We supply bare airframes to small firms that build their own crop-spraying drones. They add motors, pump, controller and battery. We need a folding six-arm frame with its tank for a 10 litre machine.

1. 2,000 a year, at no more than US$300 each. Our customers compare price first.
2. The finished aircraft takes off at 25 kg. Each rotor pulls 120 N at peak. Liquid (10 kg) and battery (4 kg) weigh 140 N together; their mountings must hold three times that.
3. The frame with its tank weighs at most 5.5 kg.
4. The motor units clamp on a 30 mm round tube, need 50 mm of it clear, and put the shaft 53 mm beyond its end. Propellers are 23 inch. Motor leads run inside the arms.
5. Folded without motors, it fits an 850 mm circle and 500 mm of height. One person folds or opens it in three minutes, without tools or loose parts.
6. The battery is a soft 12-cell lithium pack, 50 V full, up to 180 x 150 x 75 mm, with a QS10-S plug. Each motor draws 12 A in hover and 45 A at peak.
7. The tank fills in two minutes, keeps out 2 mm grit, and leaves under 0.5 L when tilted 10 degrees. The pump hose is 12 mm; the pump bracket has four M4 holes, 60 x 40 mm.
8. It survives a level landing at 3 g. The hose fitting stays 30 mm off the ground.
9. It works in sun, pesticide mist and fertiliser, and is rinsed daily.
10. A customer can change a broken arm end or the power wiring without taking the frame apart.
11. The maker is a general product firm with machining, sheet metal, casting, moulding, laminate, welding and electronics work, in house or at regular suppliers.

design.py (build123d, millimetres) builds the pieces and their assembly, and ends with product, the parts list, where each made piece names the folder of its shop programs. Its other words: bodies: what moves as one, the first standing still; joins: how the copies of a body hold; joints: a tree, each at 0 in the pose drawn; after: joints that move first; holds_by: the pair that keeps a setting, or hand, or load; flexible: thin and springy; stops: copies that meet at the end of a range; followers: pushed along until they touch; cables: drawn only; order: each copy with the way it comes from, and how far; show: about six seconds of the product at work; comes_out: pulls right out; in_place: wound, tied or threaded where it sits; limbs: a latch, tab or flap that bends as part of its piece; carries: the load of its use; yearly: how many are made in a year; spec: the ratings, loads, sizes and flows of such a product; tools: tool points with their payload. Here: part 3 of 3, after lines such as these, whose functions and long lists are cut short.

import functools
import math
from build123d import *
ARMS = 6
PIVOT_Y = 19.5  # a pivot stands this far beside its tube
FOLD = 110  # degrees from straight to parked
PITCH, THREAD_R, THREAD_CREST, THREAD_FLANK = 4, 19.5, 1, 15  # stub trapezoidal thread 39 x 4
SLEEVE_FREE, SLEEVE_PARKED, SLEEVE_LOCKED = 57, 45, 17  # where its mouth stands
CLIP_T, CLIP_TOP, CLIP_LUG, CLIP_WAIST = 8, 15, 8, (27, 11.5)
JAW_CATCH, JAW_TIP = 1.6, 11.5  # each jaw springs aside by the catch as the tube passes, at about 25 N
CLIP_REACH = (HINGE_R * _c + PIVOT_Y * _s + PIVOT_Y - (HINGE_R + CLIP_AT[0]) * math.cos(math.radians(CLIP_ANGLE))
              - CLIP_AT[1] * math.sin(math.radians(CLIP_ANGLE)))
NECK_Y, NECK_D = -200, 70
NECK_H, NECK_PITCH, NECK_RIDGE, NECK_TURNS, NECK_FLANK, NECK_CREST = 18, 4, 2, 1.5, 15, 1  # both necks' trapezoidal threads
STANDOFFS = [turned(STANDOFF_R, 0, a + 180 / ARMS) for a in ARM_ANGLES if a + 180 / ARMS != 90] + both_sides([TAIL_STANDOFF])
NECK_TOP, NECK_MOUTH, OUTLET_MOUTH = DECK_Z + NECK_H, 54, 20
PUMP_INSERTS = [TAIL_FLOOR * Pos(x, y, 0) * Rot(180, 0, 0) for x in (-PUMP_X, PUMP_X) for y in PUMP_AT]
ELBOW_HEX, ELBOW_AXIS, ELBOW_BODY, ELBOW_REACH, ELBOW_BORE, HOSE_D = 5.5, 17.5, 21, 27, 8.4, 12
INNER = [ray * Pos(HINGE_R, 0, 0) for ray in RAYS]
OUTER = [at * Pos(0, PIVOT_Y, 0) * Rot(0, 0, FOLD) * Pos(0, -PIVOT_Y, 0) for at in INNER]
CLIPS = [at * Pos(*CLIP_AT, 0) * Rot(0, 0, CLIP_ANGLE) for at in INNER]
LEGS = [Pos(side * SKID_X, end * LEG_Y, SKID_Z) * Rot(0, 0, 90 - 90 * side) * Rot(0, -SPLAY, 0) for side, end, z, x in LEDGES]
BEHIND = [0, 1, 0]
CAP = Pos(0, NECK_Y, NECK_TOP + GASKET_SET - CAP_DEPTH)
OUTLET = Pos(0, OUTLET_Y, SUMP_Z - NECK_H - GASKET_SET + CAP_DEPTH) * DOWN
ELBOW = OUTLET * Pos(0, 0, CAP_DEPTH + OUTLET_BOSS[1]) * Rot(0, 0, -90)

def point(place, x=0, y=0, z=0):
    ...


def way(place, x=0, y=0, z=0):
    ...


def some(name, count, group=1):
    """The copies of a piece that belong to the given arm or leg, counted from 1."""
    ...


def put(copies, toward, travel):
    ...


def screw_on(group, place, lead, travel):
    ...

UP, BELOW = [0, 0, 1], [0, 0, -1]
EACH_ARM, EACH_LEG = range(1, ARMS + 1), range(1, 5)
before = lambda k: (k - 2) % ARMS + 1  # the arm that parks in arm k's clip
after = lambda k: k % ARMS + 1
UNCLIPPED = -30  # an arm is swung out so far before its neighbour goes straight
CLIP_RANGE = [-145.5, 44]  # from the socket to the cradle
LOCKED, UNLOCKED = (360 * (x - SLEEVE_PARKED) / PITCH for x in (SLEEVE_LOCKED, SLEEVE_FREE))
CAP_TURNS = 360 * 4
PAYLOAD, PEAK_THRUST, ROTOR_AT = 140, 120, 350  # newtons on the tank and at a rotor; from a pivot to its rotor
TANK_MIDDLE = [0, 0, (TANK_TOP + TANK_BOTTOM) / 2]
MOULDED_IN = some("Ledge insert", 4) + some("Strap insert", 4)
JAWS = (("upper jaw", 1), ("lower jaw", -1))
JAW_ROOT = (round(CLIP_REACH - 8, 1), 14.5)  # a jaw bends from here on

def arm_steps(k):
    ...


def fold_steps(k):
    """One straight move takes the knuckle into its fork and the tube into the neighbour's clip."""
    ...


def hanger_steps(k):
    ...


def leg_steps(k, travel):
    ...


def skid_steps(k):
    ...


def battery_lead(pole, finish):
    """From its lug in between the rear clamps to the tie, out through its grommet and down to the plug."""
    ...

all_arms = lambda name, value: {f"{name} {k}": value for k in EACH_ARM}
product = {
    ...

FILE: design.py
    # The root clamps pinch the inner tubes across their slit. Screws into aluminium are set with medium threadlocker, but those that touch
    # a shell have a dry nylon patch, since the liquid cracks ASA.
    "joins": [
        *([f"Arm collar-{k}", f"Inner tube-{k}", "press"] for k in EACH_ARM),
        *([f"Tube liner-{k + first}", f"{half} tube-{k}", "glue"] for k in EACH_ARM for half, first in (("Inner", 0), ("Outer", ARMS))),
        *([f"Hinge {half}-{k}", f"{tube} tube-{k}", "glue"] for k in EACH_ARM for half, tube in (("body", "Inner"), ("tongue", "Outer"))),
        *([f"Hinge tongue-{k}", f"Tube liner-{k + ARMS}", "glue"] for k in EACH_ARM),
        *([f"Skid tee-{k}", other, join] for k in EACH_LEG for other, join in ((f"Leg-{k}", "glue"), (f"Skid-{(k + 1) // 2}", "clamp"))),
        *([f"{clamp}-{k}", f"Leg-{k}", "clamp"] for k in EACH_LEG for clamp in ("Leg socket", "Tank clamp")),
        *([foam, f"Skid-{k}", "press"] for k in (1, 2) for foam in some("Foam sleeve", 3, k)),
        # The shells' and the pump's inserts are knurled and set hot
        *([insert, shell, "press"] for name, shell in (("Canopy insert", "Canopy-1"), ("Shell insert", "Lower shell-1")) for insert in some(name, 2)),
        *([insert, "Tank-1", "press"] for insert in some("Pump insert", 4)),
        *(["Tank-1", insert, "overmould"] for insert in MOULDED_IN),
        *([f"Canopy stud-{k}", f"Stud grommet-{k}", "snap"] for k in (1, 2)),
        *([f"Battery terminal-{k}", "Power board-1", "solder"] for k in (1, 2)), ["Lead pad-1", "Top plate-1", "glue"],
        *([damper, plate, "snap"] for damper in some("Damper", 4) for plate in ("Power board-1", "Controller deck-1")),
        *([grommet, "Lower shell-1", join] for name, join in (("Shell grommet", "press"), ("Stud grommet", "snap")) for grommet in some(name, 2)),
        ["Vent valve-1", "Filler cap-1", "snap"],
        ["Cap gasket-1", "Filler cap-1", "press"], ["Outlet gasket-1", "Outlet cap-1", "press"], ["Strainer-1", "Tank-1", "rests"], ["Battery plug-1", "Tank-1", "rests"],
        ["Battery strap-1", "Tank-1", "rests"],  # it is also threaded through both strap plates
        ["Backup strap-1", "Tank-1", "rests"],  # it is also closed round the four legs
    ],
    "joints": [
        # The clip holds an arm parked; straight, its sleeve holds it
        *({"name": f"fold {k}", "type": "hinge", "on": "frame", "moves": f"outer arm {k}", "at": point(INNER[k - 1], y=PIVOT_Y), "axis": UP, "range": [-FOLD, 0],
           "after": {f"fold {before(k)}": UNCLIPPED, f"lock {k}": UNLOCKED}, "holds_by": [f"Parking clip-{after(k)}", f"Outer tube-{k}"]} for k in EACH_ARM),
        # A sleeve unscrews to free at any fold, and only locks on a straight arm. Beyond its threads it slides on its greased
        # drag ring, as far as the motor or off a bare tube's end
        *({"name": f"lock {k}", "type": "screw", "on": f"outer arm {k}", "moves": f"lock sleeve {k}", "at": point(OUTER[k - 1], x=SLEEVE_PARKED), "axis": way(OUTER[k - 1], x=1),
           "pitch": PITCH, "range": [LOCKED, UNLOCKED], "comes_out": True, "after": {f"fold {before(k)}": UNCLIPPED, f"fold {k}": -FOLD}, "holds_by": [f"Drag ring-{k}", f"Outer tube-{k}"]} for k in EACH_ARM),
        # A clip's screw and lock nut squeeze its eyes on the lug, and set its friction.
        *({"name": f"clip {k}", "type": "hinge", "on": "frame", "moves": f"parking clip {k}", "at": point(CLIPS[k - 1]), "axis": UP, "range": CLIP_RANGE,
           "after": {f"fold {before(k)}": UNCLIPPED}, "holds_by": [f"Parking clip-{k}", f"Hinge body-{k}"]} for k in EACH_ARM),
        {"name": "cap", "type": "screw", "on": "frame", "moves": "filler cap", "at": point(CAP), "axis": UP, "pitch": NECK_PITCH, "range": [0, CAP_TURNS], "comes_out": True},
        {"name": "drain", "type": "screw", "on": "frame", "moves": "outlet cap", "at": point(OUTLET), "axis": BELOW, "pitch": NECK_PITCH, "range": [0, CAP_TURNS], "comes_out": True},
        {"name": "elbow", "type": "hinge", "on": "outlet cap", "moves": "outlet elbow", "at": point(ELBOW), "axis": UP},
        {"name": "release", "type": "slide", "on": "outlet elbow", "moves": "release collar", "at": point(ELBOW, x=ELBOW_REACH + 3, z=ELBOW_AXIS), "axis": way(ELBOW, x=-1), "range": [0, 1]},
    ],
    "stops": [
        *({"joint": f"fold {k}", "at": -FOLD, "between": [f"Outer tube-{k}", f"Hinge body-{k}"]} for k in EACH_ARM),
        *({"joint": f"fold {k}", "at": 0, "between": [f"Outer tube-{k}", f"Parking clip-{after(k)}"]} for k in EACH_ARM),
        *({"joint": f"lock {k}", "at": LOCKED, "between": [f"Lock sleeve-{k}", f"Hinge body-{k}"]} for k in EACH_ARM),
        *({"joint": f"clip {k}", "at": end, "between": [f"Parking clip-{k}", f"Hinge body-{k}"]} for k in EACH_ARM for end in CLIP_RANGE),
    ],
    "limbs": [{"name": f"{jaw} {k}", "of": f"Parking clip-{k}", "box": [[JAW_ROOT[0], -CLIP_T, min(s * 10, s * 22)], [CLIP_REACH + JAW_TIP + 2, CLIP_T, max(s * 10, s * 22)]],
               "at": point(CLIPS[k - 1], x=JAW_ROOT[0], z=s * JAW_ROOT[1]), "axis": way(CLIPS[k - 1], y=-s), "range": [0, 6]} for k in EACH_ARM for jaw, s in JAWS],
    "followers": [{"joint": f"{jaw} {k}", "between": [f"Parking clip-{k}", f"Outer tube-{before(k)}"], "toward": -1} for k in EACH_ARM for jaw, s in JAWS],
    # Supply: one rail, from the user's 12S battery (44.4 V, 50.4 V full; 76 A in hover, 274 A at full throttle) through the QS10-S plug, which
    # is the isolator, and two 16 mm2 leads whose lugs are bolted to the power board. From there: six XT60 sockets, one facing each arm for its
    # motor unit (12 A in hover, 45 A at peak), an XT30 fused at 5 A for the pump (2.5 A) and one fused at 2 A for the controller's power module
    # (1 A); both fuses break 1500 A. The motors' rail has no fuse, which would drop the aircraft; each motor's feed still needs its own. Those units and their leads are the user's.
    "cables": [battery_lead(1, "red rubber"), battery_lead(-1, "black rubber")],
    "order": [
        {"put": ["Bottom plate-1"]},
        put(some("Lower root clamp", 12), UP, 30), put(some("Clamp foot screw", 24), BELOW, 15),
        put(some("Board post", 4), UP, 15), put(some("Board post screw", 4), BELOW, 12),
        {"group": "lower shell", "steps": [{"put": ["Lower shell-1"]}, put(some("Shell insert", 2), BEHIND, 15), put(some("Stud grommet", 2), UP, 10)]},
        put("@lower shell", BELOW, 45), put(some("Standoff", len(STANDOFFS)), UP, 30), put(some("Shell screw", len(STANDOFFS)), BELOW, 40),
        put(some("Leg socket", 4), BELOW, 40), put(some("Leg socket screw", 16), BELOW, 45), put(some("Leg socket nut", 16), UP, 15),
        *(step for k in EACH_ARM for step in arm_steps(k)),
        *(put(f"@inner arm {k}", UP, 50) for k in EACH_ARM),
        {"group": "top plate", "steps": [{"put": ["Top plate-1"]}, put("Lead pad-1", BELOW, 15)]},
        put(some("Upper root clamp", 12), UP, 30), put("@top plate", UP, 30), put(some("Arm limit screw", 6), UP, 15),
        put(some("Root clamp screw", 24) + some("Standoff screw", len(STANDOFFS)), UP, 35),
        {"group": "board", "steps": [{"put": ["Power board-1"]}, put(some("Battery terminal", 2), UP, 10), put(some("Damper", 4), UP, 15)]},
        put("@board", UP, 50), put(some("Board screw", 4), UP, 35),
        # The harness, with a grommet on each lead, is fed in from the tail between the plates, lugs first.
        put(some("Shell grommet", 2), UP, 25), put(some("Battery lug", 2), UP, 30), put(some("Terminal washer", 2), UP, 20), put(some("Terminal screw", 2), UP, 35),
        {"put": ["Lead tie-1"], "in_place": "tied"}, put("Controller deck-1", UP, 15),
        {"group": "canopy", "steps": [{"put": ["Canopy-1"]}, put(some("Canopy insert", 2), BELOW, 15), put(some("Canopy stud", 2), BELOW, 15)]},
        put("@canopy", UP, 40), put(some("Canopy screw", 2), BEHIND, 15),
        *(step for k in EACH_ARM for step in fold_steps(k)),
        {"group": "filler cap", "steps": [{"put": ["Filler cap-1"]}, put("Vent valve-1", BELOW, 25), put("Cap gasket-1", BELOW, 25)]},
        {"group": "outlet", "steps": [{"put": ["Outlet cap-1"]}, put("Outlet gasket-1", UP, 20), put(["Elbow stud-1", "Elbow body-1", "Elbow collar-1"], BELOW, 15)]},
        {"group": "tank", "steps": [
            {"put": MOULDED_IN}, put("Tank-1", BELOW, 120), put(some("Pump insert", 4), way(PUMP_INSERTS[0], z=1), 15), screw_on("@outlet", OUTLET, NECK_PITCH, 20),
            put(some("Strap spacer", 4), UP, 10), put(some("Strap plate", 2), UP, 10), put(some("Strap plate screw", 4), UP, 15),
            {"put": ["Battery strap-1"], "in_place": "threaded"}, put("Strainer-1", UP, 40), screw_on("@filler cap", CAP, NECK_PITCH, 20),
            put(some("Tank clamp", 4), UP, 100), put(some("Tank screw", 4), UP, 20)]},
        # The tank slides up the first leg, and the others follow through its clamps. The legs' splay sets its height; the clamps are pinched last.
        *leg_steps(1, 30), put("@tank", way(LEGS[0], z=-1), 210), *(step for k in (2, 3, 4) for step in leg_steps(k, 200)),
        *(step for k in EACH_LEG for step in hanger_steps(k)),
        *skid_steps(1), *skid_steps(2),
        {"put": ["Battery plug-1"], "path": [[0, 0, 8], [0, 140, 0]]},  # it comes on the harness and is only laid down here
        {"put": ["Backup strap-1"], "in_place": "threaded"},
    ],
    "show": [
        {"move": all_arms("lock", UNLOCKED), "seconds": 0.7},
        {"move": all_arms("fold", UNCLIPPED), "seconds": 0.7},
        {"move": {**all_arms("fold", -FOLD), **all_arms("clip", -140)}, "seconds": 1.6},
        {"move": all_arms("lock", LOCKED), "seconds": 1.8, "steady": True},
        {"move": {"cap": CAP_TURNS}, "seconds": 0.9}, {"move": {"cap": 0}, "seconds": 0.9},
    ],
    "tools": [{"on": "Tank-1", "at": TANK_MIDDLE, "payload_kg": 10}],
    # It carries 10 kg of liquid and a 4 kg battery. In flight each straight, locked arm takes 41 N at its rotor and 120 N at peak,
    # which is 42 N m at the hinge and 62 N m at the root; the tank then pulls with three times its weight.
    "carries": [{"on": ["Tank-1"], "newtons": PAYLOAD}],
    "spec": {"grams": 5100, "volts": 50,
             "loads": [{"on": "Hinge body-1", "newtons": PEAK_THRUST, "way": UP, "at": point(INNER[0], x=ROTOR_AT)},
                       {"on": "Tank-1", "newtons": 3 * PAYLOAD, "way": BELOW, "at": TANK_MIDDLE}],
             "flows": [{"of": "water", "bar": 0.02, "in": [0, NECK_Y, NECK_TOP - 5], "out": point(ELBOW, x=ELBOW_REACH, z=ELBOW_AXIS), "bore": 8}]},
}
